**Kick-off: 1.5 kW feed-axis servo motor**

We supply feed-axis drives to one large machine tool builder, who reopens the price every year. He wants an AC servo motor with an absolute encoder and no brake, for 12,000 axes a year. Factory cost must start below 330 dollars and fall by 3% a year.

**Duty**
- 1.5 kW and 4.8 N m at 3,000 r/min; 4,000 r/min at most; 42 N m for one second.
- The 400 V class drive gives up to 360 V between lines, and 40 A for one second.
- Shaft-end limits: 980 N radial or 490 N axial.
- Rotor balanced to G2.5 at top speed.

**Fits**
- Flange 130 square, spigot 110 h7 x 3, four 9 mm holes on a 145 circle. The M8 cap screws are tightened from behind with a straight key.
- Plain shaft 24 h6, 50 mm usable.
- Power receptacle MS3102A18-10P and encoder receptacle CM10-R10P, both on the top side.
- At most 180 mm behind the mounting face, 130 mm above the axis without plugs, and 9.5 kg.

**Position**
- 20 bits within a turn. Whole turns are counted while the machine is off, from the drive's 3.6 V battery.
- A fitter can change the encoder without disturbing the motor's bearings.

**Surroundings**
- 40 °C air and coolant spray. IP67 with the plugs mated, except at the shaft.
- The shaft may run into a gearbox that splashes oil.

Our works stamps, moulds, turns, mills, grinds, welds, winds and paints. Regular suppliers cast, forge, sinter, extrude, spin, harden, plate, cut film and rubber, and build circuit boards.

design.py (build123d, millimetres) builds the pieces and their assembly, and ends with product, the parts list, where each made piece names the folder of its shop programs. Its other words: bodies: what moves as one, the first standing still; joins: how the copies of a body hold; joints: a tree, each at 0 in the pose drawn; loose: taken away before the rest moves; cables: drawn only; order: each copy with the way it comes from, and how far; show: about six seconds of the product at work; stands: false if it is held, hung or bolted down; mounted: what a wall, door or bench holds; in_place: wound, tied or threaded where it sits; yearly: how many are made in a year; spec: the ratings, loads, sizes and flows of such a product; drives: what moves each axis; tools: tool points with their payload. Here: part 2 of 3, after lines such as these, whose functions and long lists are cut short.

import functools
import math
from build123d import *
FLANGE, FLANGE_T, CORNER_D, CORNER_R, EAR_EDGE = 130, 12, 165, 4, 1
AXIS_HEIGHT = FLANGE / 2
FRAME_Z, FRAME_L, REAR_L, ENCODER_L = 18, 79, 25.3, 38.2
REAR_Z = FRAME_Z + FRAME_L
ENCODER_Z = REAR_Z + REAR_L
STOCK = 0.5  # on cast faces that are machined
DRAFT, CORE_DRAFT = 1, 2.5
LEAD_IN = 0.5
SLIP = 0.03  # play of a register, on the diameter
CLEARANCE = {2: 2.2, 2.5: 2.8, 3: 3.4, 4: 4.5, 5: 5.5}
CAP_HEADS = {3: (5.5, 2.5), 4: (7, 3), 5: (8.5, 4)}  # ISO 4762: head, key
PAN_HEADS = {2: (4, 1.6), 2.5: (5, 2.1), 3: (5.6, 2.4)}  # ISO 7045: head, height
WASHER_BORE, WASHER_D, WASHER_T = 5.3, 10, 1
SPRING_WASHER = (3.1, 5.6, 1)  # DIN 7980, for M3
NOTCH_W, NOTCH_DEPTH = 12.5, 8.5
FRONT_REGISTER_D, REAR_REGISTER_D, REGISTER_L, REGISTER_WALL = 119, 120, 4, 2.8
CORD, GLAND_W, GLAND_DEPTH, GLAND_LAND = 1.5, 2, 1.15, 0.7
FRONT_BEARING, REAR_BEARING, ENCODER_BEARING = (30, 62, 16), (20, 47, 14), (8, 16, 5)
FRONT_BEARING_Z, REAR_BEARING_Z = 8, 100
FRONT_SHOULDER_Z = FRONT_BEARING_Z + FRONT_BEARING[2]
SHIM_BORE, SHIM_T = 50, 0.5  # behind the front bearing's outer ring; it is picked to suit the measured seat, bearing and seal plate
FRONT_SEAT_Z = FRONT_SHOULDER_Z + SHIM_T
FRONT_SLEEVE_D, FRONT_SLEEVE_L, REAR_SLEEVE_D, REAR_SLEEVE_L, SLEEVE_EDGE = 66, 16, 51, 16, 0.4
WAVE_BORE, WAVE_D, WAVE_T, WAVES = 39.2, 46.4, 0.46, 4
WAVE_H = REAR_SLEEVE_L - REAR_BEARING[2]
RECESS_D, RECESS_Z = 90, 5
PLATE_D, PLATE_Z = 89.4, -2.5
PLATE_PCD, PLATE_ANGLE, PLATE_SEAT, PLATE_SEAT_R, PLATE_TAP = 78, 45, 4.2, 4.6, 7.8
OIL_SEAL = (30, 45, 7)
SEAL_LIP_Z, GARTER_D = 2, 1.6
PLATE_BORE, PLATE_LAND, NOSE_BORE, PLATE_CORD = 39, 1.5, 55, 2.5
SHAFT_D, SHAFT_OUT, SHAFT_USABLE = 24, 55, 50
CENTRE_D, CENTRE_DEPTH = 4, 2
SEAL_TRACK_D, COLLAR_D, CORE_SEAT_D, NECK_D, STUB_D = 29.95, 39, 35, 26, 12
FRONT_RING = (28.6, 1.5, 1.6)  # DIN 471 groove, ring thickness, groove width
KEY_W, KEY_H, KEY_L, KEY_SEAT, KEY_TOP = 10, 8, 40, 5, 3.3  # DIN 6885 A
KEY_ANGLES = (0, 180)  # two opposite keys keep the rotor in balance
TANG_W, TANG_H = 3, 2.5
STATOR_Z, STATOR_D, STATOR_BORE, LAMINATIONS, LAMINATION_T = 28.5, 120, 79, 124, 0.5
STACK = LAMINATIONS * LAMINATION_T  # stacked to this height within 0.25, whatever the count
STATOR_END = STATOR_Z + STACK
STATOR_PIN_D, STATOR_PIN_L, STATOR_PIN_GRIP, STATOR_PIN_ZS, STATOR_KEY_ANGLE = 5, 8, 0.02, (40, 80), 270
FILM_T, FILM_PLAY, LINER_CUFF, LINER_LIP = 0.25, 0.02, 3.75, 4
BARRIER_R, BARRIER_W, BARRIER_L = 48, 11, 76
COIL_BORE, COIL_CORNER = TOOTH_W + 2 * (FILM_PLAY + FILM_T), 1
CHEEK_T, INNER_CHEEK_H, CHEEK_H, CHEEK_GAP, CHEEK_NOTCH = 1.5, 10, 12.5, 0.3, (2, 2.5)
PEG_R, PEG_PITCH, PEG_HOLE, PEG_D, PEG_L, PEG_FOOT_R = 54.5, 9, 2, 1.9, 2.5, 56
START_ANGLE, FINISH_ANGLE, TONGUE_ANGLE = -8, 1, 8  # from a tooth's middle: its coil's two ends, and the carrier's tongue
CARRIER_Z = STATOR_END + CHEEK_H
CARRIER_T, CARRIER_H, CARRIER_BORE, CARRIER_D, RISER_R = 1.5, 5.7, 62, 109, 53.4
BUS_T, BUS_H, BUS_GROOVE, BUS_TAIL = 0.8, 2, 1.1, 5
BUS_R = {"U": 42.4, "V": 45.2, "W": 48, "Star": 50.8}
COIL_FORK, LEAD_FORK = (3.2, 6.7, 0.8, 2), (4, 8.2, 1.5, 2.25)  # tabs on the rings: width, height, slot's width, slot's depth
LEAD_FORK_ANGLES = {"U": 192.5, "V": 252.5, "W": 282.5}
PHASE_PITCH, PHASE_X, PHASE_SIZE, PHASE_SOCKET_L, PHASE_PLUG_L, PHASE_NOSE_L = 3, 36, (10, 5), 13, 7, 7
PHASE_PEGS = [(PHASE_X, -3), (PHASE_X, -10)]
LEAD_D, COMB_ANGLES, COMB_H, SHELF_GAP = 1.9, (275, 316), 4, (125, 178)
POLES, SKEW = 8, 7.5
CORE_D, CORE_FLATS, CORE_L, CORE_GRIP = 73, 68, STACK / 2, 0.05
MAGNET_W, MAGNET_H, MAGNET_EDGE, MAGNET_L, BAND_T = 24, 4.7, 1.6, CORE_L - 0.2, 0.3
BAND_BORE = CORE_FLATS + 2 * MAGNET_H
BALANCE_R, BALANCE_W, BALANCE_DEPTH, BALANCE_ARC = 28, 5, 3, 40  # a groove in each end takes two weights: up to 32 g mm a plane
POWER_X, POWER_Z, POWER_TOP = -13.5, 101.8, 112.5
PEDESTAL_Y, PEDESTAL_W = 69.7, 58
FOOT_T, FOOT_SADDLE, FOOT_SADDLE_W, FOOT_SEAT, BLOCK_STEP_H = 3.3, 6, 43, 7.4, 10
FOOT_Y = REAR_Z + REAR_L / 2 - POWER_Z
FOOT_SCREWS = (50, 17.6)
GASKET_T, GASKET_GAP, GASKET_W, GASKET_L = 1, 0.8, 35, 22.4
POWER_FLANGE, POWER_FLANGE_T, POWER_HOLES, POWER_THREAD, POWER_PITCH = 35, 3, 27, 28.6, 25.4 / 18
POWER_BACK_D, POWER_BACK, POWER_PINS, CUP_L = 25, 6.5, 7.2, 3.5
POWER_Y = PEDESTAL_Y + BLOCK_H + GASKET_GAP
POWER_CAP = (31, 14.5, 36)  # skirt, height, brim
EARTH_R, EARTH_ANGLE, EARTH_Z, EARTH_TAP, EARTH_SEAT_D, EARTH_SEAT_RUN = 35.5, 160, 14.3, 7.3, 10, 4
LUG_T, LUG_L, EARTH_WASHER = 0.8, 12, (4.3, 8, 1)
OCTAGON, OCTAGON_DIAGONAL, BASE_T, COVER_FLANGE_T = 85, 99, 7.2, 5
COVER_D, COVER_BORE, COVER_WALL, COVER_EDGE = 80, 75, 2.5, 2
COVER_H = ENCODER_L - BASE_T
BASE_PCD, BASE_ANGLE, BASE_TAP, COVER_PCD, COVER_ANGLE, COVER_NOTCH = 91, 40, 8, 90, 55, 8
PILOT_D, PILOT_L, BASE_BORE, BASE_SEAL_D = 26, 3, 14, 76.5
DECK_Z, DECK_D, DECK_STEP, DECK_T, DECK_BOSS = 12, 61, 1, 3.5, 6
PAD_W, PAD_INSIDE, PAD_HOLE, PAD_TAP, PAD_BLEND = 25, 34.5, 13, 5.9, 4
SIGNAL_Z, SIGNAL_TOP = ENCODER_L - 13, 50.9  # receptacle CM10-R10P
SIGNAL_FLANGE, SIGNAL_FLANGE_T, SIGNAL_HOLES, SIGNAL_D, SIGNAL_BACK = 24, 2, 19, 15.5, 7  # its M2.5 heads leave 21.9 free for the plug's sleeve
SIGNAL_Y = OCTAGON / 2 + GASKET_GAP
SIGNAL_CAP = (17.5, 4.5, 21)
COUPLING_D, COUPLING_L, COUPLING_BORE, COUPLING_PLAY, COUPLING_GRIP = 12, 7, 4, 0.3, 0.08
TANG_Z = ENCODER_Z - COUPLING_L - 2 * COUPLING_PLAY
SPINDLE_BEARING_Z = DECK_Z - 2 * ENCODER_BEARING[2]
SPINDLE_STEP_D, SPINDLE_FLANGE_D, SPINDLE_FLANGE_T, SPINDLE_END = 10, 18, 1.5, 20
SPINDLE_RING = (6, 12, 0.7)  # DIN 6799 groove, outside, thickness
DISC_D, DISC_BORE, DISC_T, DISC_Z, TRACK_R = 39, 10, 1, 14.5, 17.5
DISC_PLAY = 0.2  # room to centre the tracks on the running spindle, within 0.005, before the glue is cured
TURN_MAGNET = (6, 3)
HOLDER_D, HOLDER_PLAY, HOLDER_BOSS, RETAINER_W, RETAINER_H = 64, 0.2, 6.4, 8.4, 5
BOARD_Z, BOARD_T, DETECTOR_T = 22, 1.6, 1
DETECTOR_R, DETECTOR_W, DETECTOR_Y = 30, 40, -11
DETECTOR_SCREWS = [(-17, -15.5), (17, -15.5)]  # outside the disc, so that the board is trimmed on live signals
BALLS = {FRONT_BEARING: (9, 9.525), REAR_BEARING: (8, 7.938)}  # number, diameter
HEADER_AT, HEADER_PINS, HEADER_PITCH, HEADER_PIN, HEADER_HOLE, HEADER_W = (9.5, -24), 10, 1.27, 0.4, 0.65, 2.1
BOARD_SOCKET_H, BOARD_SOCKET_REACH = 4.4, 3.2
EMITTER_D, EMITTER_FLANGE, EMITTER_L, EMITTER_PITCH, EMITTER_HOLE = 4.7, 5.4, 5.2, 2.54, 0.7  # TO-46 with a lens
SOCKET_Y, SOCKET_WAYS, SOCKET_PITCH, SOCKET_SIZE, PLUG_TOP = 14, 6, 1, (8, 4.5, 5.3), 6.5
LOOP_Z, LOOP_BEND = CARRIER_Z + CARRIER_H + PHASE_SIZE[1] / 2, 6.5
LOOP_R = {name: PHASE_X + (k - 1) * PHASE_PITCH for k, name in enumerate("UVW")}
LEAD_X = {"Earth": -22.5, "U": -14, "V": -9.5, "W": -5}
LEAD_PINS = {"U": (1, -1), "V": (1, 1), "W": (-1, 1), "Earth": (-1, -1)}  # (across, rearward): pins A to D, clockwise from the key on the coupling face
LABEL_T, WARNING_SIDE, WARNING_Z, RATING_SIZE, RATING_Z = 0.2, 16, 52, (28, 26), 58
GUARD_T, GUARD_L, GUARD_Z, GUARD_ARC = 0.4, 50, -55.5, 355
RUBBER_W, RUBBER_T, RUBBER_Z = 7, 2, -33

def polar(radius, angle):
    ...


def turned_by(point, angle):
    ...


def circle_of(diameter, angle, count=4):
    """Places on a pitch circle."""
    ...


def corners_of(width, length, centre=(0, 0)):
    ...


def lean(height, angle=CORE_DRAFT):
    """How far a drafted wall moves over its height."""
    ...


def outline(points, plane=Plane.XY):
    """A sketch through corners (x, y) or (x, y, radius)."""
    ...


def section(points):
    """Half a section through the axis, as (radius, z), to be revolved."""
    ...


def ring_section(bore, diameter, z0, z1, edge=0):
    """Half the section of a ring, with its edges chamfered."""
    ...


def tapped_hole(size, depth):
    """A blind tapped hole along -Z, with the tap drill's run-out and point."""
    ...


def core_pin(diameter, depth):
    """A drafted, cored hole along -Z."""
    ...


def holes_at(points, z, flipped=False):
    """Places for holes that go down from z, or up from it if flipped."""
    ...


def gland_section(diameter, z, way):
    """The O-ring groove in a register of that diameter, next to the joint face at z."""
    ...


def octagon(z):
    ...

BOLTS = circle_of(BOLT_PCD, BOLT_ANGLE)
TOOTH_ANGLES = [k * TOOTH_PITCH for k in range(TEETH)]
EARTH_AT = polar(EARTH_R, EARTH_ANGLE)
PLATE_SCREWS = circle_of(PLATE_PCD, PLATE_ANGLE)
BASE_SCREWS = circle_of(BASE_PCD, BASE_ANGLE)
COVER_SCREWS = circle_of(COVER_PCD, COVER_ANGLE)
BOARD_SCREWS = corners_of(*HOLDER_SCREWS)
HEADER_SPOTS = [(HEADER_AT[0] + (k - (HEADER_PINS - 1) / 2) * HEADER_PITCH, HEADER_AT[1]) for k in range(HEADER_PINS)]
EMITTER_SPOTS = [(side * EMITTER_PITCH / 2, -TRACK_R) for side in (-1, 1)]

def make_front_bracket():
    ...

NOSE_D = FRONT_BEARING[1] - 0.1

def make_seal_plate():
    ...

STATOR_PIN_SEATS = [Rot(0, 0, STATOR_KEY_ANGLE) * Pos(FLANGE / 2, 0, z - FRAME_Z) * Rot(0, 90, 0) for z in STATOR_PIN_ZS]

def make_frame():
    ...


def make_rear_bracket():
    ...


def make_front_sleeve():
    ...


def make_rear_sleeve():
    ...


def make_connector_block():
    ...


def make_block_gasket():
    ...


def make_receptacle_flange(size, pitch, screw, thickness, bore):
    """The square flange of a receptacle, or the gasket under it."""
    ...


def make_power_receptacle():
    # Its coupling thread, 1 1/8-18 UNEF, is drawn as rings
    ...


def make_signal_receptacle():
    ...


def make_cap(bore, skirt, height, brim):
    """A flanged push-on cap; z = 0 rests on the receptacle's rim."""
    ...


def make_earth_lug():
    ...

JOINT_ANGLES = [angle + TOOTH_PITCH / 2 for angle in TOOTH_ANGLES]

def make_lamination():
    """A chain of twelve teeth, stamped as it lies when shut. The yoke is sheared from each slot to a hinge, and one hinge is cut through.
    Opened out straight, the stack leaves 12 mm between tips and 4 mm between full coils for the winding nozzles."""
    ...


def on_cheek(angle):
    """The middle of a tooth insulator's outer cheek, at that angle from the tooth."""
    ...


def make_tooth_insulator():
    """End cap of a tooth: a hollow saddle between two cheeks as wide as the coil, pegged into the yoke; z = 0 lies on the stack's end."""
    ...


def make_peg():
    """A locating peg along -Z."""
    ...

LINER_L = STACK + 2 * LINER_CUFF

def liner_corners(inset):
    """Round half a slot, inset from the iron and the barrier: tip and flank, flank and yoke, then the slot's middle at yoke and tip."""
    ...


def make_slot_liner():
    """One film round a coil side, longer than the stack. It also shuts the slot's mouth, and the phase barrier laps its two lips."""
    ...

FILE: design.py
def make_coil():
    """The winding fills its two slot liners, and turns over the saddles."""
    window = outline([(*p, FILM_T) for p in liner_corners(FILM_PLAY + FILM_T)], Plane.XY.offset(-LINER_L / 2))
    corner = Axis((0, COIL_BORE / 2 - COIL_CORNER, -LINER_L / 2), (1, 0, 0))
    with BuildPart() as coil:
        extrude(window, LINER_L / 2, dir=(0, 0, 1))
        revolve(window, corner.reverse(), 90)
        extrude(window.rotate(corner, -90), corner.position.Y, dir=(0, -1, 0))
        mirror(about=Plane.XZ)
        mirror(about=Plane.XY)
    return coil.part


BARRIER_OUTLINE = [(*p, 1) for p in corners_of(BARRIER_W, BARRIER_L)]


def make_phase_barrier():
    with BuildPart() as barrier:
        extrude(outline(BARRIER_OUTLINE), FILM_T)
    return barrier.part


# Each coil starts on its phase's ring and ends on the star ring: U V W U V W ... round the stator
COIL_ENDS = [(ring, tooth + angle) for k, tooth in enumerate(TOOTH_ANGLES) for ring, angle in (("UVW"[k % 3], START_ANGLE), ("Star", FINISH_ANGLE))]
CARRIER_WALL_R = BUS_R["U"] - BUS_GROOVE / 2 - CARRIER_T


def make_ring_carrier():
    """Four grooves on a floor that lies on the tooth insulators, and inside them a raised shelf for the leads and their socket."""
    bore, rim, inside, outside = CARRIER_BORE / 2, CARRIER_D / 2, CARRIER_WALL_R, BUS_R["Star"] + BUS_GROOVE / 2 + 1.3
    notch_w, notch_h = CHEEK_NOTCH
    with BuildPart() as carrier:
        revolve(section([(inside - 0.1, 0), (rim, 0), (rim, CARRIER_T), (outside + 0.05, CARRIER_T), (outside, CARRIER_H), (bore, CARRIER_H),
                         (bore, CARRIER_H - CARRIER_T), (inside - 0.15, CARRIER_H - CARRIER_T)]), Axis.Z)
        for r in BUS_R.values():
            half = BUS_GROOVE / 2
            revolve(section([(r - half, CARRIER_T), (r + half, CARRIER_T), (r + half + 0.05, CARRIER_H), (r - half - 0.05, CARRIER_H)]), Axis.Z, mode=Mode.SUBTRACT)
        # The shelf is open at the earth screw
        revolve(ring_section(CARRIER_BORE - 2, 2 * inside - 0.3, 0, CARRIER_H).rotate(Axis.Z, SHELF_GAP[0]), Axis.Z, SHELF_GAP[1] - SHELF_GAP[0], mode=Mode.SUBTRACT)
        # Open notches in the rim for the coil ends
        with Locations([Location(polar(outside + 0.15, angle), angle) for _, angle in COIL_ENDS]):
            Box(rim - outside, notch_w, 2 * CARRIER_T, align=(Align.MIN, Align.CENTER, Align.CENTER), mode=Mode.SUBTRACT)
        # Tongues that centre and clock it in the insulators' cheeks
        with PolarLocations(0, 4):
            with Locations(on_cheek(TONGUE_ANGLE)):
                Box(CHEEK_T - 0.2, notch_w - 0.2, notch_h - 0.5, align=(Align.CENTER, Align.CENTER, Align.MAX))
        # Combs that hold the three leads
        with BuildSketch(Plane.XY.offset(CARRIER_H)):
            with Locations([Location(polar(PHASE_X, angle), angle) for angle in COMB_ANGLES]):
                with GridLocations(PHASE_PITCH, 0, 4, 1):
                    Rectangle(PHASE_PITCH - LEAD_D - 0.1, 2 * CARRIER_T)
        extrude(amount=COMB_H, taper=0.6)
        with Locations(PHASE_PEGS):
            Hole(PEG_HOLE / 2)
    return carrier.part


def bus_layout(name):
    """The angle at which a bus ring starts, its arc, and its forked tabs as (angle from the start, sizes)."""
    forks = [(angle, COIL_FORK) for ring, angle in COIL_ENDS if ring == name]
    if name in LEAD_FORK_ANGLES:
        forks.append((LEAD_FORK_ANGLES[name], LEAD_FORK))
    start, end = min(forks)[0] - BUS_TAIL, max(forks)[0] + BUS_TAIL
    return start, end - start, [(angle - start, sizes) for angle, sizes in sorted(forks)]


def make_bus_ring(name):
    """Strip on edge. Each wire is laid into a fork that stands clear of the carrier, and is fused there between two electrodes."""
    r, (_, arc, forks) = BUS_R[name], bus_layout(name)
    with BuildPart() as ring:
        revolve(ring_section(2 * r - BUS_T, 2 * r + BUS_T, 0, BUS_H), Axis.Z, arc)
        for angle, (width, height, slot, depth) in forks:
            span = math.degrees(width / r)
            revolve(ring_section(2 * r - BUS_T, 2 * r + BUS_T, 0, height).rotate(Axis.Z, angle - span / 2), Axis.Z, span)
            with Locations(Location((*polar(r, angle), height), angle)):
                Box(2 * BUS_T, slot, 2 * depth, mode=Mode.SUBTRACT)
    return ring.part


def make_star_ring():
    return make_bus_ring("Star")


def make_u_ring():
    return make_bus_ring("U")


def make_v_ring():
    return make_bus_ring("V")


def make_w_ring():
    return make_bus_ring("W")


def make_phase_plug(grip=0.04):
    """Its keyed nose points along -Y from the socket's mouth; z = 0 is the shelf."""
    width, height = PHASE_SIZE
    with BuildPart() as plug:
        with BuildSketch(Plane.XZ):
            with Locations((0, height / 2)):
                RectangleRounded(width, height - 0.4, 0.5)
        extrude(amount=-PHASE_PLUG_L)
        with BuildSketch(Plane.XZ):
            with Locations((0, height / 2)):
                Rectangle(width - 1.6 + grip, height - 2 + grip)
                with Locations((PHASE_PITCH, 0)):
                    Rectangle(1, height / 2 - 0.5, align=(Align.CENTER, Align.MIN))
        extrude(amount=PHASE_NOSE_L)
    return plug.part


def make_phase_socket():
    width, height = PHASE_SIZE
    with BuildPart() as socket:
        Box(width, PHASE_SOCKET_L, height, align=(Align.CENTER, Align.MAX, Align.MIN))
        add(make_phase_plug(grip=0), mode=Mode.SUBTRACT)
        with holes_at([(0, y) for _, y in PHASE_PEGS], 0):
            add(make_peg())
    return socket.part


# ---------------------------------------------------------------- rotor

def stepped(start, steps):
    """A shaft's profile from one end toward its largest diameter; steps are (diameter, the station where it ends, chamfer)."""
    points, z = [], start
    for diameter, end, edge in steps:
        way = math.copysign(1, end - z)
        points += [(diameter / 2 - edge, z), (diameter / 2, z + way * edge), (diameter / 2, end)]
        z = end
    return points


SHAFT_END = TANG_Z + TANG_H
JOURNAL_GRIP = 0.01  # k5 on the bearing journals
SHAFT_FRONT_STEPS = [(SHAFT_D, SHAFT_USABLE - SHAFT_OUT, 1), (SEAL_TRACK_D, FRONT_BEARING_Z, 1), (FRONT_BEARING[0] + JOURNAL_GRIP, FRONT_SHOULDER_Z, 0.03),
                     (COLLAR_D, STATOR_Z - 0.3, 0.3)]
SHAFT_REAR_STEPS = [(STUB_D, TANG_Z - 0.5, 0.3), (REAR_BEARING[0] + JOURNAL_GRIP, REAR_BEARING_Z, LEAD_IN), (NECK_D, STATOR_END + 1, 0.3),
                    (CORE_SEAT_D + CORE_GRIP, STATOR_Z, 1)]
KEY_Z = STATOR_Z + STACK / 2
KEY_FLOOR = CORE_SEAT_D / 2 - KEY_SEAT
KEY_PLACES = [Rot(0, 0, angle) * Pos(KEY_FLOOR, 0, KEY_Z) for angle in KEY_ANGLES]


def tang_cheeks(z):
    """What is milled from a shaft's end to leave a coupling tang along Y, between z and z + TANG_H."""
    with BuildPart() as cheeks:
        with Locations([(side * (TANG_W + STUB_D) / 2, 0, z + TANG_H / 2) for side in (-1, 1)]):
            Box(STUB_D, STUB_D + 2, TANG_H)
    return cheeks.part


def make_shaft():
    groove, _, width = FRONT_RING
    with BuildPart() as shaft:
        revolve(section([(0, CENTRE_DEPTH - SHAFT_OUT), (CENTRE_D / 2, -SHAFT_OUT), *stepped(-SHAFT_OUT, SHAFT_FRONT_STEPS), (COLLAR_D / 2 - 0.3, STATOR_Z),
                         *stepped(SHAFT_END, SHAFT_REAR_STEPS)[::-1], (0, SHAFT_END)]), Axis.Z)
        revolve(ring_section(groove, COLLAR_D, FRONT_BEARING_Z - width, FRONT_BEARING_Z), Axis.Z, mode=Mode.SUBTRACT)
        with Locations(KEY_PLACES):
            add(make_key(), mode=Mode.SUBTRACT)
        add(tang_cheeks(TANG_Z), mode=Mode.SUBTRACT)
    return shaft.part


def make_key():
    with BuildPart() as key:
        with BuildSketch(Plane.YZ):
            SlotOverall(KEY_L, KEY_W, rotation=90)
        extrude(amount=KEY_H)
    return key.part


POLE_ANGLES = [SKEW / 2 + 360 * k / POLES for k in range(POLES)]


def balance_section():
    """The balancing groove in a core's outer end."""
    return ring_section(2 * BALANCE_R - BALANCE_W, 2 * BALANCE_R + BALANCE_W, CORE_L - BALANCE_DEPTH, CORE_L)


def make_rotor_core():
    """Carries one row of magnets. The flats stand half the skew off the keyways, so the second core, turned over, gives the skew"""
    with BuildPart() as core:
        revolve(ring_section(CORE_SEAT_D, CORE_D, 0, CORE_L, LEAD_IN), Axis.Z)
        with BuildSketch():
            with PolarLocations(CORE_FLATS / 2, POLES, POLE_ANGLES[0]):
                Rectangle(5, CORE_D / 2, align=(Align.MIN, Align.CENTER))
            Rectangle(CORE_SEAT_D + 2 * KEY_TOP, KEY_W)
        extrude(amount=CORE_L, mode=Mode.SUBTRACT)
        revolve(balance_section(), Axis.Z, mode=Mode.SUBTRACT)
    return core.part


def make_balance_weight():
    with BuildPart() as weight:
        revolve(balance_section(), Axis.Z, BALANCE_ARC)
    return weight.part


def make_magnet():
    half = MAGNET_W / 2
    with BuildPart() as magnet:
        with BuildSketch():
            with BuildLine():
                Polyline((MAGNET_EDGE, half), (0, half), (0, -half), (MAGNET_EDGE, -half))
                ThreePointArc((MAGNET_EDGE, -half), (MAGNET_H, 0), (MAGNET_EDGE, half))
            make_face()
        extrude(amount=MAGNET_L / 2, both=True)
    return magnet.part


def make_ring(bore, diameter, width, edge=0):
    """A plain ring that stands on z = 0."""
    with BuildPart() as ring:
        revolve(ring_section(bore, diameter, 0, width, edge), Axis.Z)
    return ring.part


# ---------------------------------------------------------------- encoder

BASE_PILOT_PROFILE = [((PILOT_D - SLIP) / 2 - LEAD_IN, -PILOT_L), ((PILOT_D - SLIP) / 2, LEAD_IN - PILOT_L), ((PILOT_D - SLIP) / 2, 0)]
DECK_PROFILE = [(DECK_D / 2 - 0.3, DECK_Z), (DECK_D / 2, DECK_Z - 0.3), (DECK_D / 2, DECK_Z - DECK_STEP),
                ((COVER_BORE - SLIP) / 2 - LEAD_IN, DECK_Z - DECK_STEP), ((COVER_BORE - SLIP) / 2, DECK_Z - DECK_STEP - LEAD_IN),
                ((COVER_BORE - SLIP) / 2, BASE_T)]
SPINDLE_SEAT_R = (ENCODER_BEARING[1] + SLIP) / 2  # the bearings are bonded in
SPINDLE_SEAT_PROFILE = [(SPINDLE_SEAT_R + 0.3, DECK_Z), (SPINDLE_SEAT_R, DECK_Z - 0.3), (SPINDLE_SEAT_R, SPINDLE_BEARING_Z), (BASE_BORE / 2, SPINDLE_BEARING_Z)]


@functools.cache
def encoder_base_casting():
    pilot, deck, seat = PILOT_D / 2 + STOCK, COVER_BORE / 2 + STOCK, ENCODER_BEARING[1] / 2 - STOCK
    top, ceiling, hollow = DECK_Z + STOCK, DECK_Z - DECK_T, COVER_BORE / 2 - 3.5
    with BuildPart() as casting:
        extrude(octagon(-STOCK), BASE_T + 2 * STOCK, taper=1.5)
        revolve(section([(0, -PILOT_L - STOCK), (pilot, -PILOT_L - STOCK), (pilot + 0.2, -STOCK), (deck + 0.2, -STOCK), (deck + 0.2, BASE_T),
                         (deck, top - DECK_STEP), (DECK_D / 2 + STOCK, top - DECK_STEP), (DECK_D / 2 + STOCK - 0.1, top), (0, top)]), Axis.Z)
        revolve(section([(pilot + 0.2, -STOCK), (pilot + 0.8, ceiling, 1.5), (hollow - 0.5, ceiling, 1.5), (hollow, -STOCK)]), Axis.Z, mode=Mode.SUBTRACT)
        with holes_at(BOARD_SCREWS, ceiling + 1):
            add(core_pin(HOLDER_BOSS, ceiling + 1 - DECK_Z + DECK_BOSS))
        revolve(section([(0, top), (seat + 0.2, top), (seat - 0.3, SPINDLE_BEARING_Z + STOCK), (BASE_BORE / 2 - STOCK - 0.35, SPINDLE_BEARING_Z + STOCK),
                         (BASE_BORE / 2 - STOCK, -PILOT_L - STOCK), (0, -PILOT_L - STOCK)]), Axis.Z, mode=Mode.SUBTRACT)
        # Relief under the header's solder joints
        with BuildSketch(Plane.XY.offset(top).reverse()):
            with Locations((HEADER_AT[0], -HEADER_AT[1])):
                SlotCenterToCenter((HEADER_PINS - 1) * HEADER_PITCH, 3)
        extrude(amount=2.3, taper=5, mode=Mode.SUBTRACT)
    return casting.part


def make_encoder_base():
    far = OCTAGON_DIAGONAL
    with BuildPart() as base:
        add(encoder_base_casting())
        revolve(section([(0, -2 * PILOT_L), (far, -2 * PILOT_L), (far, 0), *BASE_PILOT_PROFILE[::-1], (BASE_BORE / 2, -PILOT_L),
                         *SPINDLE_SEAT_PROFILE[::-1], *DECK_PROFILE, (far, BASE_T), (far, DECK_Z + 1), (0, DECK_Z + 1)]), Axis.Z, mode=Mode.SUBTRACT)
        revolve(gland_section(COVER_BORE, BASE_T, 1), Axis.Z, mode=Mode.SUBTRACT)
        revolve(ring_section(BASE_SEAL_D - GLAND_W, BASE_SEAL_D + GLAND_W, 0, GLAND_DEPTH), Axis.Z, mode=Mode.SUBTRACT)
        for places, diameter in ((BASE_SCREWS, CLEARANCE[4]), (COVER_SCREWS, 3), (BOARD_SCREWS, 2.5), (DETECTOR_SCREWS, 2)):
            with Locations(places):
                Hole(diameter / 2)
    return base.part


COVER_SEAT = DECK_Z - BASE_T
COVER_BORE_PROFILE = [(COVER_BORE / 2 + LEAD_IN, 0), (COVER_BORE / 2, LEAD_IN), (COVER_BORE / 2, COVER_SEAT)]
PAD_TOP = Plane((0, OCTAGON / 2, SIGNAL_Z - BASE_T), x_dir=(1, 0, 0), z_dir=(0, 1, 0))


def cover_room():
    """The cover's inside, with a flat behind the receptacle's pad."""
    bore, ceiling = COVER_BORE / 2 - STOCK, COVER_H - COVER_WALL
    with BuildPart() as room:
        revolve(section([(0, -STOCK), (bore + 0.1, -STOCK), (bore - lean(ceiling, 1.5), ceiling, 1.5), (0, ceiling)]), Axis.Z)
        with BuildSketch(Plane.XY.offset(COVER_H).reverse()):
            with Locations((0, lean(COVER_H - COVER_SEAT, 1.5) - PAD_INSIDE)):
                Rectangle(COVER_D, 10, align=(Align.CENTER, Align.MAX))
        extrude(amount=COVER_H - COVER_SEAT - 1, taper=1.5, mode=Mode.SUBTRACT)
    return room.part


def pad_pin(above=2):
    """The cored hole through the receptacle's pad."""
    with BuildPart() as pin:
        with Locations(PAD_TOP.offset(above)):
            add(core_pin(PAD_HOLE - STOCK + 2 * lean(above, 2), above + 12))
    return pin.part


@functools.cache
def encoder_cover_casting():
    r = COVER_D / 2
    with BuildPart() as casting:
        with BuildSketch(Plane.XY.offset(-STOCK)) as flange:
            add(octagon(0))
            for k in range(4):
                with Locations(Location(BASE_SCREWS[k], PLATE_ANGLE + 90 * k)):
                    with Locations((COVER_NOTCH / 2, 0)):
                        SlotCenterToCenter(COVER_NOTCH, COVER_NOTCH, mode=Mode.SUBTRACT)
        extrude(amount=COVER_FLANGE_T + STOCK, taper=1.5)
        revolve(section([(0, 0), (r + lean(COVER_FLANGE_T, DRAFT), 0), (r - lean(COVER_H - COVER_FLANGE_T, DRAFT), COVER_H, COVER_EDGE), (0, COVER_H)]), Axis.Z)
        # The receptacle's pad, and its blends into the cup
        with BuildSketch(Plane.XY.offset(-STOCK)):
            with Locations((0, OCTAGON / 2 + 2 * STOCK)):
                RectangleRounded(PAD_W + 1, 14, 1, align=(Align.CENTER, Align.MAX))
        extrude(amount=COVER_H + STOCK, taper=DRAFT)
        with BuildSketch() as blends:
            Circle(r + lean(COVER_FLANGE_T, DRAFT) - 0.02)
            Rectangle(PAD_W + 0.9, OCTAGON / 2, align=(Align.CENTER, Align.MIN))
            fillet([v for v in blends.vertices() if 0 < v.Y < r], PAD_BLEND)
        extrude(amount=COVER_H - COVER_EDGE, taper=DRAFT)
        add(cover_room(), mode=Mode.SUBTRACT)
        add(pad_pin(), mode=Mode.SUBTRACT)
    return casting.part


def make_encoder_cover():
    with BuildPart() as cover:
        add(encoder_cover_casting())
        revolve(section([(0, -1), (COVER_D, -1), (COVER_D, 0), *COVER_BORE_PROFILE, (0, COVER_SEAT)]), Axis.Z, mode=Mode.SUBTRACT)
        split(bisect_by=PAD_TOP, keep=Keep.BOTTOM)
        with Locations(COVER_SCREWS):
            Hole(CLEARANCE[3] / 2)
        with Locations(PAD_TOP):
            Hole(PAD_HOLE / 2, 12)
            with holes_at(corners_of(SIGNAL_HOLES, SIGNAL_HOLES), 0):
                add(tapped_hole(2.5, PAD_TAP), mode=Mode.SUBTRACT)
    return cover.part


SPINDLE_FRONT_STEPS = [(ENCODER_BEARING[0] + JOURNAL_GRIP / 2, DECK_Z, 0.3), (SPINDLE_STEP_D, DISC_Z - SPINDLE_FLANGE_T, 0.2), (SPINDLE_FLANGE_D, DISC_Z, 0.2)]
SPINDLE_REAR_STEPS = [(DISC_BORE - DISC_PLAY, DISC_Z, 0.3)]
SPINDLE_GROOVE_Z = SPINDLE_BEARING_Z - SPINDLE_RING[2] - 0.05
MAGNET_POCKET = TURN_MAGNET[0] + 0.1


def make_encoder_spindle():
    floor = SPINDLE_END - TURN_MAGNET[1]
    with BuildPart() as spindle:
        revolve(section([(0, -TANG_H), *stepped(-TANG_H, SPINDLE_FRONT_STEPS), *stepped(SPINDLE_END, SPINDLE_REAR_STEPS)[::-1],
                         (MAGNET_POCKET / 2, SPINDLE_END), (MAGNET_POCKET / 2, floor), (0, floor)]), Axis.Z)
        revolve(ring_section(SPINDLE_RING[0], SPINDLE_STEP_D, SPINDLE_GROOVE_Z, SPINDLE_BEARING_Z), Axis.Z, mode=Mode.SUBTRACT)
        add(tang_cheeks(-TANG_H), mode=Mode.SUBTRACT)
    return spindle.part


def make_coupling_disc():
    """Oldham disc: its crossed slots spring onto the tangs of shaft and spindle, so that they slide without backlash."""
    r, waist, flank, mouth = COUPLING_D / 2, COUPLING_L / 2, (TANG_W - COUPLING_GRIP) / 2, 0.3
    slot = [(flank + mouth, 0), (flank, mouth), (flank, TANG_H), (-flank, TANG_H), (-flank, mouth), (-flank - mouth, 0)]
    with BuildPart() as disc:
        revolve(section([(COUPLING_BORE / 2 + 0.06, 0), (r - 0.06, 0), (r, waist), (r - 0.06, COUPLING_L),
                         (COUPLING_BORE / 2 + 0.06, COUPLING_L), (COUPLING_BORE / 2, waist)]), Axis.Z)
        extrude(outline(slot, Plane.XZ), COUPLING_D, both=True, mode=Mode.SUBTRACT)
        extrude(outline([(y, COUPLING_L - z) for y, z in slot], Plane.YZ), COUPLING_D, both=True, mode=Mode.SUBTRACT)
    return disc.part


HOLDER_H = BOARD_Z - DECK_Z


def make_emitter_holder():
    """Dust ring round the code disc, with the emitter's retainer and four posts for the main board; z = 0 is the deck."""
    bore, skirt = (DECK_D + HOLDER_PLAY) / 2, HOLDER_PLAY - DECK_STEP
    with BuildPart() as holder:
        revolve(section([(bore + 0.2, skirt), (HOLDER_D / 2 - 0.1, skirt), (HOLDER_D / 2 + 0.1, HOLDER_H), (bore - 0.2, HOLDER_H), (bore, skirt + 0.3)]), Axis.Z)
        with BuildSketch(Plane.XY.offset(HOLDER_H).reverse()):
            with Locations(BOARD_SCREWS):
                Circle(HOLDER_BOSS / 2)
            for x, y in BOARD_SCREWS:
                with Locations(Location((x, y), math.degrees(math.atan2(y, x)))):
                    Rectangle(HOLDER_D / 2 - math.hypot(x, y) - 0.6, 3, align=(Align.MIN, Align.CENTER))
        extrude(amount=HOLDER_H, taper=DRAFT)
        with BuildSketch(Plane.XY.offset(HOLDER_H).reverse()):
            with Locations((0, TRACK_R)):
                Circle(RETAINER_W / 2)
                Rectangle(2.4, bore + 0.6 - TRACK_R, align=(Align.CENTER, Align.MIN))
        extrude(amount=RETAINER_H, taper=DRAFT)
        with holes_at(BOARD_SCREWS, HOLDER_H):
            Cone(CLEARANCE[2.5] / 2, CLEARANCE[2.5] / 2 + 0.12, HOLDER_H, align=(Align.CENTER, Align.CENTER, Align.MAX), mode=Mode.SUBTRACT)
        with Locations((0, -TRACK_R, HOLDER_H)):
            CounterSinkHole(EMITTER_D / 2 + 0.1, EMITTER_FLANGE / 2 + 0.5, counter_sink_angle=60)
    return holder.part


def make_main_board():
    with BuildPart() as board:
        with BuildSketch():
            Circle(HOLDER_D / 2)
            for places, diameter in ((BOARD_SCREWS, CLEARANCE[2.5]), (HEADER_SPOTS, HEADER_HOLE), (EMITTER_SPOTS, EMITTER_HOLE)):
                with Locations(places):
                    Circle(diameter / 2, mode=Mode.SUBTRACT)
        extrude(amount=BOARD_T)
    return board.part


def make_detector_board():
    with BuildPart() as board:
        with BuildSketch():
            Circle(DETECTOR_R)
            with Locations((0, DETECTOR_Y)):
                Rectangle(DETECTOR_W, DETECTOR_R, align=(Align.CENTER, Align.MAX), mode=Mode.INTERSECT)
            for places, diameter in ((DETECTOR_SCREWS, CLEARANCE[2]), (HEADER_SPOTS, HEADER_HOLE)):
                with Locations(places):
                    Circle(diameter / 2, mode=Mode.SUBTRACT)
        extrude(amount=DETECTOR_T)
    return board.part


def header_pins(z0, z1):
    """A row of square pins about the header's middle."""
    with BuildPart() as pins:
        with BuildSketch(Plane.XY.offset(z0)):
            with GridLocations(HEADER_PITCH, 0, HEADER_PINS, 1):
                Rectangle(HEADER_PIN, HEADER_PIN)
        extrude(amount=z1 - z0)
    return pins.part


def make_board_header():
    with BuildPart() as header:
        Box(HEADER_PINS * HEADER_PITCH, HEADER_W, HOLDER_H - DETECTOR_T - BOARD_SOCKET_H, align=(Align.CENTER, Align.CENTER, Align.MIN))
        add(header_pins(0, HOLDER_H), mode=Mode.SUBTRACT)
    return header.part


def make_header_pin():
    """z = 0 is the deck; it stands out of the detector board, and up into the main board's socket."""
    with BuildPart() as pin:
        with BuildSketch(Plane.XY.offset(-0.6)):
            Rectangle(HEADER_PIN, HEADER_PIN)
        extrude(amount=HOLDER_H - BOARD_SOCKET_H + BOARD_SOCKET_REACH + 0.6)
    return pin.part


def make_board_socket():
    """It hangs under the main board, at z = 0, by its solder tails."""
    with BuildPart() as socket:
        Box(HEADER_PINS * HEADER_PITCH, HEADER_W, BOARD_SOCKET_H, align=(Align.CENTER, Align.CENTER, Align.MAX))
        add(header_pins(-BOARD_SOCKET_H, BOARD_SOCKET_REACH - BOARD_SOCKET_H + 0.3), mode=Mode.SUBTRACT)
        add(header_pins(0, BOARD_T + 0.8))
    return socket.part

def make_emitter():
    """Its lens sends a parallel beam through the disc's three tracks, which blurs their 0.11 mm pitch by about 0.02."""
    r, rim = EMITTER_D / 2, EMITTER_L - 1.2
    with BuildPart() as emitter:
        with BuildSketch(Plane.XZ):
            with BuildLine():
                Polyline((0, EMITTER_L), (0, 0), (EMITTER_FLANGE / 2, 0), (EMITTER_FLANGE / 2, 0.3), (r, 0.3), (r, rim), (r - 0.3, rim))
                TangentArc((0, EMITTER_L), (r - 0.3, rim), tangent=(1, 0))
            make_face()
        revolve(axis=Axis.Z)
        with BuildSketch():
            with GridLocations(EMITTER_PITCH, 0, 2, 1):
                Circle(0.225)
        extrude(amount=-BOARD_T - 1)
    return emitter.part


def make_harness_socket():
    width, depth, height = SOCKET_SIZE
    with BuildPart() as socket:
        Box(width, depth, height, align=(Align.CENTER, Align.CENTER, Align.MIN))
        with Locations((0, 0, 1)):
            add(make_harness_plug(grip=0), mode=Mode.SUBTRACT)
    return socket.part


def make_harness_plug(grip=0.04):
    width, depth, _ = SOCKET_SIZE
    with BuildPart() as plug:
        with BuildSketch():
            Rectangle(width - 2 + grip, depth - 2 + grip)
            Rectangle(3, depth / 2 - 0.4, align=(Align.CENTER, Align.MIN))
        extrude(amount=PLUG_TOP - 1)
    return plug.part


# ---------------------------------------------------------------- standard parts

def make_cap_screw(size, length):
    head, key = CAP_HEADS[size]
    r, tip = size / 2, 0.12 * size
    with BuildPart() as screw:
        revolve(section([(0, -length), (r - tip, -length), (r, tip - length), (r, 0), (head / 2, 0), (head / 2, 0.9 * size),
                         (head / 2 - 0.08 * size, size), (0, size)]), Axis.Z)
        with BuildSketch(Plane.XY.offset(size)):
            RegularPolygon(key / 2, 6, major_radius=False)
        extrude(amount=-0.55 * size, mode=Mode.SUBTRACT)
    return screw.part


def make_pan_screw(size, length):
    head, height = PAN_HEADS[size]
    r, tip = size / 2, 0.12 * size
    with BuildPart() as screw:
        revolve(section([(0, -length), (r - tip, -length), (r, tip - length), (r, 0), (head / 2, 0), (head / 2, height, height / 2), (0, height)]), Axis.Z)
        with BuildSketch(Plane.XY.offset(height)):
            Rectangle(head / 2, size / 5)
            Rectangle(size / 5, head / 2)
        extrude(amount=-0.6 * height, mode=Mode.SUBTRACT)
    return screw.part


def make_inner_ring(bore, diameter, width):
    return make_ring(bore, bore + 0.32 * (diameter - bore), width, 0.06 * width)


def make_outer_ring(bore, diameter, width):
    """With the balls and both seals, which lie a little below the faces."""
    r0, r1, seal, edge = (bore + 0.32 * (diameter - bore)) / 2 + 0.15, diameter / 2, diameter / 2 - 0.11 * (diameter - bore), 0.06 * width
    with BuildPart() as ring:
        revolve(section([(r0, edge), (seal, edge), (seal, 0), (r1 - edge, 0), (r1, edge), (r1, width - edge), (r1 - edge, width),
                         (seal, width), (seal, width - edge), (r0, width - edge)]), Axis.Z)
    return ring.part


def make_open_inner_ring(bore, diameter, width):
    """A main bearing's inner ring, with its balls."""
    count, ball = BALLS[bore, diameter, width]
    with BuildPart() as ring:
        add(make_inner_ring(bore, diameter, width))
        with Locations((0, 0, width / 2)):
            with PolarLocations((bore + diameter) / 4, count, 90):
                Sphere(ball / 2)
    return ring.part


def make_open_outer_ring(bore, diameter, width):
    """A main bearing's outer ring, with its raceway and seals."""
    with BuildPart() as ring:
        add(make_outer_ring(bore, diameter, width))
        revolve(ring_section(bore, diameter - 0.32 * (diameter - bore), 0.13 * width, 0.87 * width), Axis.Z, mode=Mode.SUBTRACT)
        with Locations((0, 0, width / 2)):
            Torus((bore + diameter) / 4, BALLS[bore, diameter, width][1] / 2 + 0.02, mode=Mode.SUBTRACT)
    return ring.part


def make_retaining_ring(groove, thickness, width):
    """DIN 471, with its two eyes; width is the ring's at the eyes."""
    r = groove / 2
    with BuildPart() as ring:
        with BuildSketch():
            with Locations((0, -0.15 * width)):
                Circle(r + 0.55 * width)
            with Locations([(side * 0.6 * width, r + 0.4 * width) for side in (-1, 1)]):
                Circle(0.5 * width)
                Circle(0.2 * width, mode=Mode.SUBTRACT)
            Circle(r, mode=Mode.SUBTRACT)
            Rectangle(0.3 * width, 2 * groove, align=(Align.CENTER, Align.MIN), mode=Mode.SUBTRACT)
        extrude(amount=-thickness)
    return ring.part


def make_e_clip(groove, diameter, thickness):
    """DIN 6799, with three lobes in the groove; its mouth is toward +Y."""
    with BuildPart() as clip:
        with BuildSketch():
            Circle(diameter / 2)
            Circle(0.38 * diameter, mode=Mode.SUBTRACT)
            with PolarLocations(groove / 2 - 0.3, 3, -90):
                Rectangle(0.2 * diameter, 0.2 * diameter, align=(Align.MIN, Align.CENTER))
            Circle(groove / 2, mode=Mode.SUBTRACT)
            add(outline([(0.44 * groove, 0), (0.44 * groove, 0.45 * groove), (0.7 * groove, diameter), (-0.7 * groove, diameter),
                         (-0.44 * groove, 0.45 * groove), (-0.44 * groove, 0)]), mode=Mode.SUBTRACT)
        extrude(amount=thickness)
    return clip.part


def make_dowel(diameter, length):
    with BuildPart() as dowel:
        Cylinder(diameter / 2, length, align=(Align.CENTER, Align.CENTER, Align.MIN))
        chamfer(dowel.edges().filter_by(Plane.XY), LEAD_IN)
    return dowel.part


def make_lock_washer(bore, diameter, thickness, cuts, depth):
    """A split or serrated washer, pressed flat; its cuts go that deep from the rim."""
    with BuildPart() as washer:
        add(make_ring(bore, diameter, thickness))
        with PolarLocations(diameter / 2, cuts):
            Box(2 * depth, 0.3, 2 * thickness, mode=Mode.SUBTRACT)
    return washer.part


def make_o_ring(diameter, cord):
    """diameter is that of the cord's centre line as fitted."""
    with BuildPart() as ring:
        Torus(diameter / 2, cord / 2)
    return ring.part


def make_oil_seal():
    """It keeps the machine's oil out: the open side and the lip's steep flank face the shaft's end, at z = 0."""
    bore, diameter, width = OIL_SEAL
    r0, r1, web = bore / 2, diameter / 2, width - 1.6
    with BuildPart() as seal:
        revolve(section([(r1, 0), (r1, width - 0.5), (r1 - 0.5, width), (r0 + 1.1, width), (r0 + 1.1, SEAL_LIP_Z + 2.8), (r0 - 0.25, SEAL_LIP_Z),
                         (r0 + 0.9, SEAL_LIP_Z - 1.2), (r0 + 2.9, SEAL_LIP_Z - 1.2, 0.3), (r0 + 2.6, web - 1.5), (r0 + 2.6, web, 0.6),
                         (r1 - 1.5, web, 0.6), (r1 - 1.3, 0)]), Axis.Z)
        add(make_seal_garter(), mode=Mode.SUBTRACT)
    return seal.part


def make_seal_garter():
    """The seal's garter spring, in its groove just behind the lip."""
    with BuildPart() as garter:
        with Locations((0, 0, SEAL_LIP_Z + 0.4)):
            Torus(OIL_SEAL[0] / 2 + 2.7, GARTER_D / 2)
    return garter.part


def make_wave_washer():
    """As fitted; from its free height of 3.8 it preloads both bearings with 130 N."""
    rise = (WAVE_H - WAVE_T) / 2
    with BuildPart() as washer:
        with BuildLine() as rims:
            for diameter in (WAVE_BORE, WAVE_D):
                Spline([(*polar(diameter / 2, a), rise * (1 - math.cos(math.radians(WAVES * a)))) for a in range(0, 360, 9)], periodic=True)
        extrude(Face.make_surface_from_curves(*rims.edges()), WAVE_T, dir=(0, 0, 1))
    return washer.part


# ---------------------------------------------------------------- labels and shipping guards

WARNING_OUTLINE = [(*p, 0.8) for p in circle_of(2 * WARNING_SIDE / math.sqrt(3), 90, 3)]
RATING_OUTLINE = [(*p, 1) for p in corners_of(*RATING_SIZE)]


def make_label(corners):
    with BuildPart() as label:
        extrude(outline(corners), LABEL_T)
    return label.part


def make_warning_label():
    return make_label(WARNING_OUTLINE)


def make_rating_label():
    return make_label(RATING_OUTLINE)


def make_shaft_guard():
    with BuildPart() as guard:
        revolve(ring_section(SHAFT_D, SHAFT_D + 2 * GUARD_T, 0, GUARD_L), Axis.Z, GUARD_ARC)
    return guard.part


def make_rubber_band():
    r = SHAFT_D / 2 + GUARD_T - 0.05
    with BuildPart() as band:
        revolve(section([(r, 0), (r + RUBBER_T, 0, 1.2), (r + RUBBER_T, RUBBER_W, 1.2), (r, RUBBER_W)]), Axis.Z)
    return band.part


# ---------------------------------------------------------------- places

MOTOR = Plane((0, 0, AXIS_HEIGHT), x_dir=(-1, 0, 0), z_dir=(0, 1, 0)).location
BLOCK = Pos(-POWER_X, POWER_Z, AXIS_HEIGHT + PEDESTAL_Y)
POWER = Pos(-POWER_X, POWER_Z, AXIS_HEIGHT + POWER_Y)
SIGNAL = Pos(0, ENCODER_Z + SIGNAL_Z, AXIS_HEIGHT + SIGNAL_Y)
TURNED_OVER = Rot(180, 0, 0)
CORE_PLACES = [Pos(0, 0, KEY_Z) * TURNED_OVER, Pos(0, 0, KEY_Z)]
MAGNET_PLACES = [MOTOR * core * Rot(0, 0, angle) * Pos(CORE_FLATS / 2, 0, CORE_L / 2) for core in CORE_PLACES for angle in POLE_ANGLES]
BUS_Z = CARRIER_Z + CARRIER_T
EARTH_HEAD_Z = REAR_Z + EARTH_Z - LUG_T - EARTH_WASHER[2]
GASKET_SINK = (GASKET_T - GASKET_GAP) / 2


def on_axis(z, angle=0):
    return MOTOR * Pos(0, 0, z) * Rot(0, 0, angle)


def round_axis(points, z, forward=False):
    """Places of screws and washers; forward if their heads face the shaft's end."""
    return [MOTOR * Location((x, y, z), (180 * forward, 0, 0)) for x, y in points]


def on_side(side, z):
    return Plane((side * FLANGE / 2, z, AXIS_HEIGHT), x_dir=(0, side, 0), z_dir=(side, 0, 0)).location


if __name__ == "__main__":
    lamination, insulator, liner, coil, barrier = make_lamination(), make_tooth_insulator(), make_slot_liner(), make_coil(), make_phase_barrier()
    rotor_core, key, magnet, weight, header_pin = make_rotor_core(), make_key(), make_magnet(), make_balance_weight(), make_header_pin()
    washer, spring_washer = make_ring(WASHER_BORE, WASHER_D, WASHER_T), make_lock_washer(*SPRING_WASHER, cuts=1, depth=1.5)
    stator_pin = make_dowel(STATOR_PIN_D, STATOR_PIN_L)
    block_seats = [*[BLOCK * Pos(x, y, FOOT_T) for x, y in corners_of(*FOOT_SCREWS, (0, FOOT_Y))],
                   *[POWER * Pos(x, y, POWER_FLANGE_T) for x, y in corners_of(POWER_HOLES, POWER_HOLES)]]
    front_bolt, rear_bolt = make_cap_screw(5, 20), make_cap_screw(5, 35)
    plate_screw, base_screw, block_screw = make_cap_screw(4, 10), make_cap_screw(4, 14), make_cap_screw(3, 10)
    cover_screw, signal_screw = make_pan_screw(3, 10), make_pan_screw(2.5, 8)
    board_screw, detector_screw = make_pan_screw(2.5, 16), make_pan_screw(2, 4)
    spindle_inner, spindle_outer = make_inner_ring(*ENCODER_BEARING), make_outer_ring(*ENCODER_BEARING)
    spindle_bearings = [on_axis(ENCODER_Z + SPINDLE_BEARING_Z + k * ENCODER_BEARING[2]) for k in range(2)]
    gland = GLAND_LAND + GLAND_W / 2
    assembly = Compound(children=[
        on_axis(0) * make_front_bracket(),  # Front bracket-1
        on_axis(FRONT_SEAT_Z - FRONT_SLEEVE_L) * make_front_sleeve(),  # Front sleeve-1
        on_axis(FRONT_SHOULDER_Z) * make_ring(SHIM_BORE, FRONT_BEARING[1] - 0.1, SHIM_T),  # Bearing shim-1
        on_axis(FRONT_BEARING_Z) * make_open_outer_ring(*FRONT_BEARING),  # Front bearing outer ring-1
        on_axis(FRONT_BEARING_Z) * make_open_inner_ring(*FRONT_BEARING),  # Front bearing inner ring-1
        on_axis(FRONT_BEARING_Z) * make_retaining_ring(*FRONT_RING[:2], 5),  # Shaft retaining ring-1
        on_axis(PLATE_Z) * make_seal_plate(),  # Seal plate-1
        on_axis(PLATE_Z) * make_oil_seal(),  # Oil seal-1
        on_axis(PLATE_Z) * make_seal_garter(),  # Seal garter-1
        on_axis(RECESS_Z + PLATE_CORD / 2 + 0.4) * make_o_ring((NOSE_D + FRONT_SLEEVE_D) / 2, PLATE_CORD),  # Plate O-ring-1
        *[place * plate_screw for place in round_axis(PLATE_SCREWS, PLATE_Z + PLATE_SEAT, True)],  # Plate screw
        on_axis(FRAME_Z + gland) * make_o_ring(FRONT_REGISTER_D - GLAND_DEPTH, CORD),  # Front O-ring-1
        on_axis(FRAME_Z) * make_frame(),  # Frame-1
        *[place * washer for place in round_axis(BOLTS, NOTCH_DEPTH, True) + round_axis(BOLTS, ENCODER_Z)],  # Washer
        *[place * front_bolt for place in round_axis(BOLTS, NOTCH_DEPTH - WASHER_T, True)],  # Front screw
        *[on_axis(STATOR_Z + k * LAMINATION_T) * lamination for k in range(LAMINATIONS)],  # Lamination
        *[on_axis(FRAME_Z) * seat * Pos(0, 0, -STATOR_PIN_L) * stator_pin for seat in STATOR_PIN_SEATS],  # Stator pin
        *[on_axis(z, a) * way * insulator for z, way in ((STATOR_Z, TURNED_OVER), (STATOR_END, Pos())) for a in TOOTH_ANGLES],  # Tooth insulator
        *[on_axis(STATOR_Z + STACK / 2, a) * way * liner for way in (Pos(), TURNED_OVER) for a in TOOTH_ANGLES],  # Slot liner
        *[on_axis(STATOR_Z + STACK / 2, a) * coil for a in TOOTH_ANGLES],  # Coil
        *[on_axis(STATOR_Z + STACK / 2, a) * Pos(BARRIER_R, FILM_T / 2) * Rot(90, 0, 0) * barrier for a in JOINT_ANGLES],  # Phase barrier
        on_axis(CARRIER_Z) * make_ring_carrier(),  # Ring carrier-1
        on_axis(BUS_Z, bus_layout("Star")[0]) * make_star_ring(),  # Star ring-1
        on_axis(BUS_Z, bus_layout("U")[0]) * make_u_ring(),  # U ring-1
        on_axis(BUS_Z, bus_layout("V")[0]) * make_v_ring(),  # V ring-1
        on_axis(BUS_Z, bus_layout("W")[0]) * make_w_ring(),  # W ring-1
        on_axis(CARRIER_Z + CARRIER_H) * Pos(PHASE_X, 0) * make_phase_socket(),  # Phase socket-1
        on_axis(CARRIER_Z + CARRIER_H) * Pos(PHASE_X, 0) * make_phase_plug(),  # Phase plug-1
        on_axis(0) * make_shaft(),  # Shaft-1
        *[MOTOR * place * key for place in KEY_PLACES],  # Rotor key
        *[MOTOR * place * rotor_core for place in CORE_PLACES],  # Rotor core
        *[place * magnet for place in MAGNET_PLACES],  # Magnet
        on_axis(STATOR_Z) * make_ring(BAND_BORE, BAND_BORE + 2 * BAND_T, STACK),  # Magnet band-1
        *[MOTOR * core * Rot(0, 0, angle) * weight for core in CORE_PLACES for angle in (90, 270)],  # Balance weight
        on_axis(REAR_BEARING_Z) * make_open_inner_ring(*REAR_BEARING),  # Rear bearing inner ring-1
        on_axis(REAR_BEARING_Z) * make_open_outer_ring(*REAR_BEARING),  # Rear bearing outer ring-1
        on_axis(REAR_BEARING_Z + REAR_BEARING[2]) * make_wave_washer(),  # Wave washer-1
        on_axis(REAR_BEARING_Z) * make_rear_sleeve(),  # Rear sleeve-1
        on_axis(REAR_Z - gland) * make_o_ring(REAR_REGISTER_D - GLAND_DEPTH, CORD),  # Rear O-ring-1
        on_axis(REAR_Z) * make_rear_bracket(),  # Rear bracket-1
        *[place * rear_bolt for place in round_axis(BOLTS, ENCODER_Z + WASHER_T)],  # Rear screw
        on_axis(REAR_Z + EARTH_Z, EARTH_ANGLE) * Pos(EARTH_R, 0) * Rot(0, 0, 180) * make_earth_lug(),  # Earth lug-1
        on_axis(EARTH_HEAD_Z) * Pos(*EARTH_AT) * make_lock_washer(*EARTH_WASHER, cuts=11, depth=1),  # Earth washer-1
        on_axis(EARTH_HEAD_Z) * Pos(*EARTH_AT) * TURNED_OVER * make_cap_screw(4, 8),  # Earth screw-1
        BLOCK * Pos(0, FOOT_Y, -GASKET_SINK) * make_block_gasket(),  # Block gasket-1
        BLOCK * make_connector_block(),  # Connector block-1
        POWER * Pos(0, 0, GASKET_SINK - GASKET_T) * make_receptacle_flange(POWER_FLANGE, POWER_HOLES, 3, GASKET_T, POWER_BACK_D + 0.5),  # Power gasket-1
        POWER * make_power_receptacle(),  # Power receptacle-1
        *[seat * spring_washer for seat in block_seats],  # Block washer
        *[seat * Pos(0, 0, SPRING_WASHER[2]) * block_screw for seat in block_seats],  # Block screw
        POWER * Pos(0, 0, POWER_TOP - POWER_Y) * make_cap(POWER_THREAD, *POWER_CAP),  # Power cap-1
        on_axis(TANG_Z + COUPLING_PLAY) * make_coupling_disc(),  # Coupling disc-1
        on_axis(ENCODER_Z) * make_encoder_base(),  # Encoder base-1
        on_axis(ENCODER_Z + GLAND_DEPTH / 2) * make_o_ring(BASE_SEAL_D, CORD),  # Base O-ring-1
        *[place * base_screw for place in round_axis(BASE_SCREWS, ENCODER_Z + BASE_T)],  # Base screw
        *[place * spindle_outer for place in spindle_bearings],  # Spindle bearing outer ring
        *[place * spindle_inner for place in spindle_bearings],  # Spindle bearing inner ring
        on_axis(ENCODER_Z, 90) * make_encoder_spindle(),  # Encoder spindle-1
        on_axis(ENCODER_Z + SPINDLE_BEARING_Z - SPINDLE_RING[2]) * make_e_clip(*SPINDLE_RING),  # Spindle retaining ring-1
        on_axis(ENCODER_Z + DISC_Z) * make_ring(DISC_BORE, DISC_D, DISC_T),  # Code disc-1
        on_axis(ENCODER_Z + SPINDLE_END - TURN_MAGNET[1]) * make_ring(0, *TURN_MAGNET),  # Turn magnet-1
        on_axis(ENCODER_Z + DECK_Z) * make_detector_board(),  # Detector board-1
        *[place * detector_screw for place in round_axis(DETECTOR_SCREWS, ENCODER_Z + DECK_Z + DETECTOR_T)],  # Detector screw
        on_axis(ENCODER_Z + DECK_Z + DETECTOR_T) * Pos(*HEADER_AT) * make_board_header(),  # Board header-1
        *[place * header_pin for place in round_axis(HEADER_SPOTS, ENCODER_Z + DECK_Z)],  # Header pin
        on_axis(ENCODER_Z + DECK_Z) * make_emitter_holder(),  # Emitter holder-1
        on_axis(ENCODER_Z + BOARD_Z) * Pos(0, -TRACK_R) * TURNED_OVER * make_emitter(),  # Emitter-1
        on_axis(ENCODER_Z + BOARD_Z) * make_main_board(),  # Main board-1
        on_axis(ENCODER_Z + BOARD_Z) * Pos(*HEADER_AT) * make_board_socket(),  # Board socket-1
        *[place * board_screw for place in round_axis(BOARD_SCREWS, ENCODER_Z + BOARD_Z + BOARD_T)],  # Board screw
        on_axis(ENCODER_Z + BOARD_Z + BOARD_T) * Pos(0, SOCKET_Y) * make_harness_socket(),  # Harness socket-1
        on_axis(ENCODER_Z + BOARD_Z + BOARD_T + 1) * Pos(0, SOCKET_Y) * make_harness_plug(),  # Harness plug-1
        on_axis(ENCODER_Z + BASE_T + gland) * make_o_ring(COVER_BORE - GLAND_DEPTH, CORD),  # Cover O-ring-1
        on_axis(ENCODER_Z + BASE_T) * make_encoder_cover(),  # Encoder cover-1
        *[place * cover_screw for place in round_axis(COVER_SCREWS, ENCODER_Z + BASE_T + COVER_FLANGE_T)],  # Cover screw
        SIGNAL * Pos(0, 0, GASKET_SINK - GASKET_T) * make_receptacle_flange(SIGNAL_FLANGE, SIGNAL_HOLES, 2.5, GASKET_T, PAD_HOLE),  # Signal gasket-1
        SIGNAL * make_signal_receptacle(),  # Signal receptacle-1
        *[SIGNAL * Pos(x, y, SIGNAL_FLANGE_T) * signal_screw for x, y in corners_of(SIGNAL_HOLES, SIGNAL_HOLES)],  # Signal screw
        SIGNAL * Pos(0, 0, SIGNAL_TOP - SIGNAL_Y) * make_cap(SIGNAL_D, *SIGNAL_CAP),  # Signal cap-1
        on_side(1, WARNING_Z) * Pos(0, -2) * make_warning_label(),  # Warning label-1
        on_side(-1, RATING_Z) * make_rating_label(),  # Rating label-1
        on_axis(GUARD_Z, -90) * make_shaft_guard(),  # Shaft guard-1
        on_axis(RUBBER_Z) * make_rubber_band(),  # Rubber band-1
    ])


# ---------------------------------------------------------------- product

def spot(x, y, z):
    """A point of the motor's own frame in the product's."""
    return [-x, z, AXIS_HEIGHT + y]


def lead(diameter, finish, *stations):
    """A wire through stations (point, direction), given in the motor's own frame."""
    return {"d": diameter, "finish": finish, "through": [["stator", spot(*p), [-w[0], w[2], w[1]]] for p, w in stations]}


def coil_end(ring, angle):
    """In glass sleeving: out through the cheek's notch, up past the carrier's rim, and in over its walls to the fork."""
    bend, out, inward = 1.8, (*polar(1, angle), 0), (*polar(-1, angle), 0)
    low, high = CARRIER_Z - bend, BUS_Z + COIL_FORK[1] - COIL_FORK[3] + 0.3
    way = [(RISER_R - bend, low, out), (RISER_R, low + bend, (0, 0, 1)), (RISER_R, high - bend, (0, 0, 1)), (RISER_R - bend, high, inward), (BUS_R[ring], high, inward)]
    return lead(0.6, "copper", *[((*polar(r, angle), z), heading) for r, z, heading in way])


def on_loop(radius, angle):
    """A station of a lead that runs anticlockwise over the carrier's shelf."""
    return (*polar(radius, angle), LOOP_Z), (*polar(1, angle + 90), 0)


def to_cup(name):
    """The last stations of a power lead: through the window to its solder cup."""
    across, rearward = LEAD_PINS[name]
    cup = (POWER_X + across * POWER_PINS / 2, POWER_Y - POWER_BACK - CUP_L, POWER_Z + rearward * POWER_PINS / 2)
    if name == "W":  # it crosses behind V and U
        return [((LEAD_X["V"], PEDESTAL_Y - 7, LOOP_Z + 1), (-0.5, 0.85, -0.1)), (cup, (0, 1, 0))]
    if rearward > 0:
        return [(cup, (0, 1, 0))]
    return [((LEAD_X[name] + 1, PEDESTAL_Y + 3, POWER_Z + 3), (0.2, 0.85, -0.5)), (cup, (0.3, 0.7, -0.65))]


def ring_lead(name, finish):
    """From its bus ring's fork, through the combs, to the phase socket."""
    r, fork = LOOP_R[name], LEAD_FORK_ANGLES[name]
    start = (*polar(BUS_R[name], fork), LOOP_Z), (*polar(-1, fork), 0)
    loop = [on_loop(r, angle) for angle in (fork + 20, *[comb for comb in COMB_ANGLES if comb > fork + 30])]
    return lead(LEAD_D, finish, start, *loop, ((r, -PHASE_SOCKET_L, LOOP_Z), (0, 1, 0)))


def phase_lead(name, finish):
    """In glass sleeving: from the phase plug, a quarter turn round the hub, and up to the receptacle."""
    r, x = LOOP_R[name], LEAD_X[name]
    end = math.degrees(math.acos((x + LOOP_BEND) / (r + LOOP_BEND)))
    start = (r, PHASE_PLUG_L, LOOP_Z), (0, 1, 0)
    loop = [on_loop(r, angle) for angle in (35, 60, end)]
    return lead(LEAD_D, finish, start, *loop, ((x, polar(r + LOOP_BEND, end)[1], LOOP_Z), (0, 1, 0)), *to_cup(name))


def earth_lead():
    """From the lug up to the receptacle."""
    start = turned_by((EARTH_R, -LUG_L, REAR_Z + EARTH_Z - 1.8), EARTH_ANGLE), turned_by((-0.3, -0.95, 0.1), EARTH_ANGLE)
    return lead(LEAD_D, "green plastic", start, ((LEAD_X["Earth"], EARTH_R, LOOP_Z), (0, 1, 0)), *to_cup("Earth"))
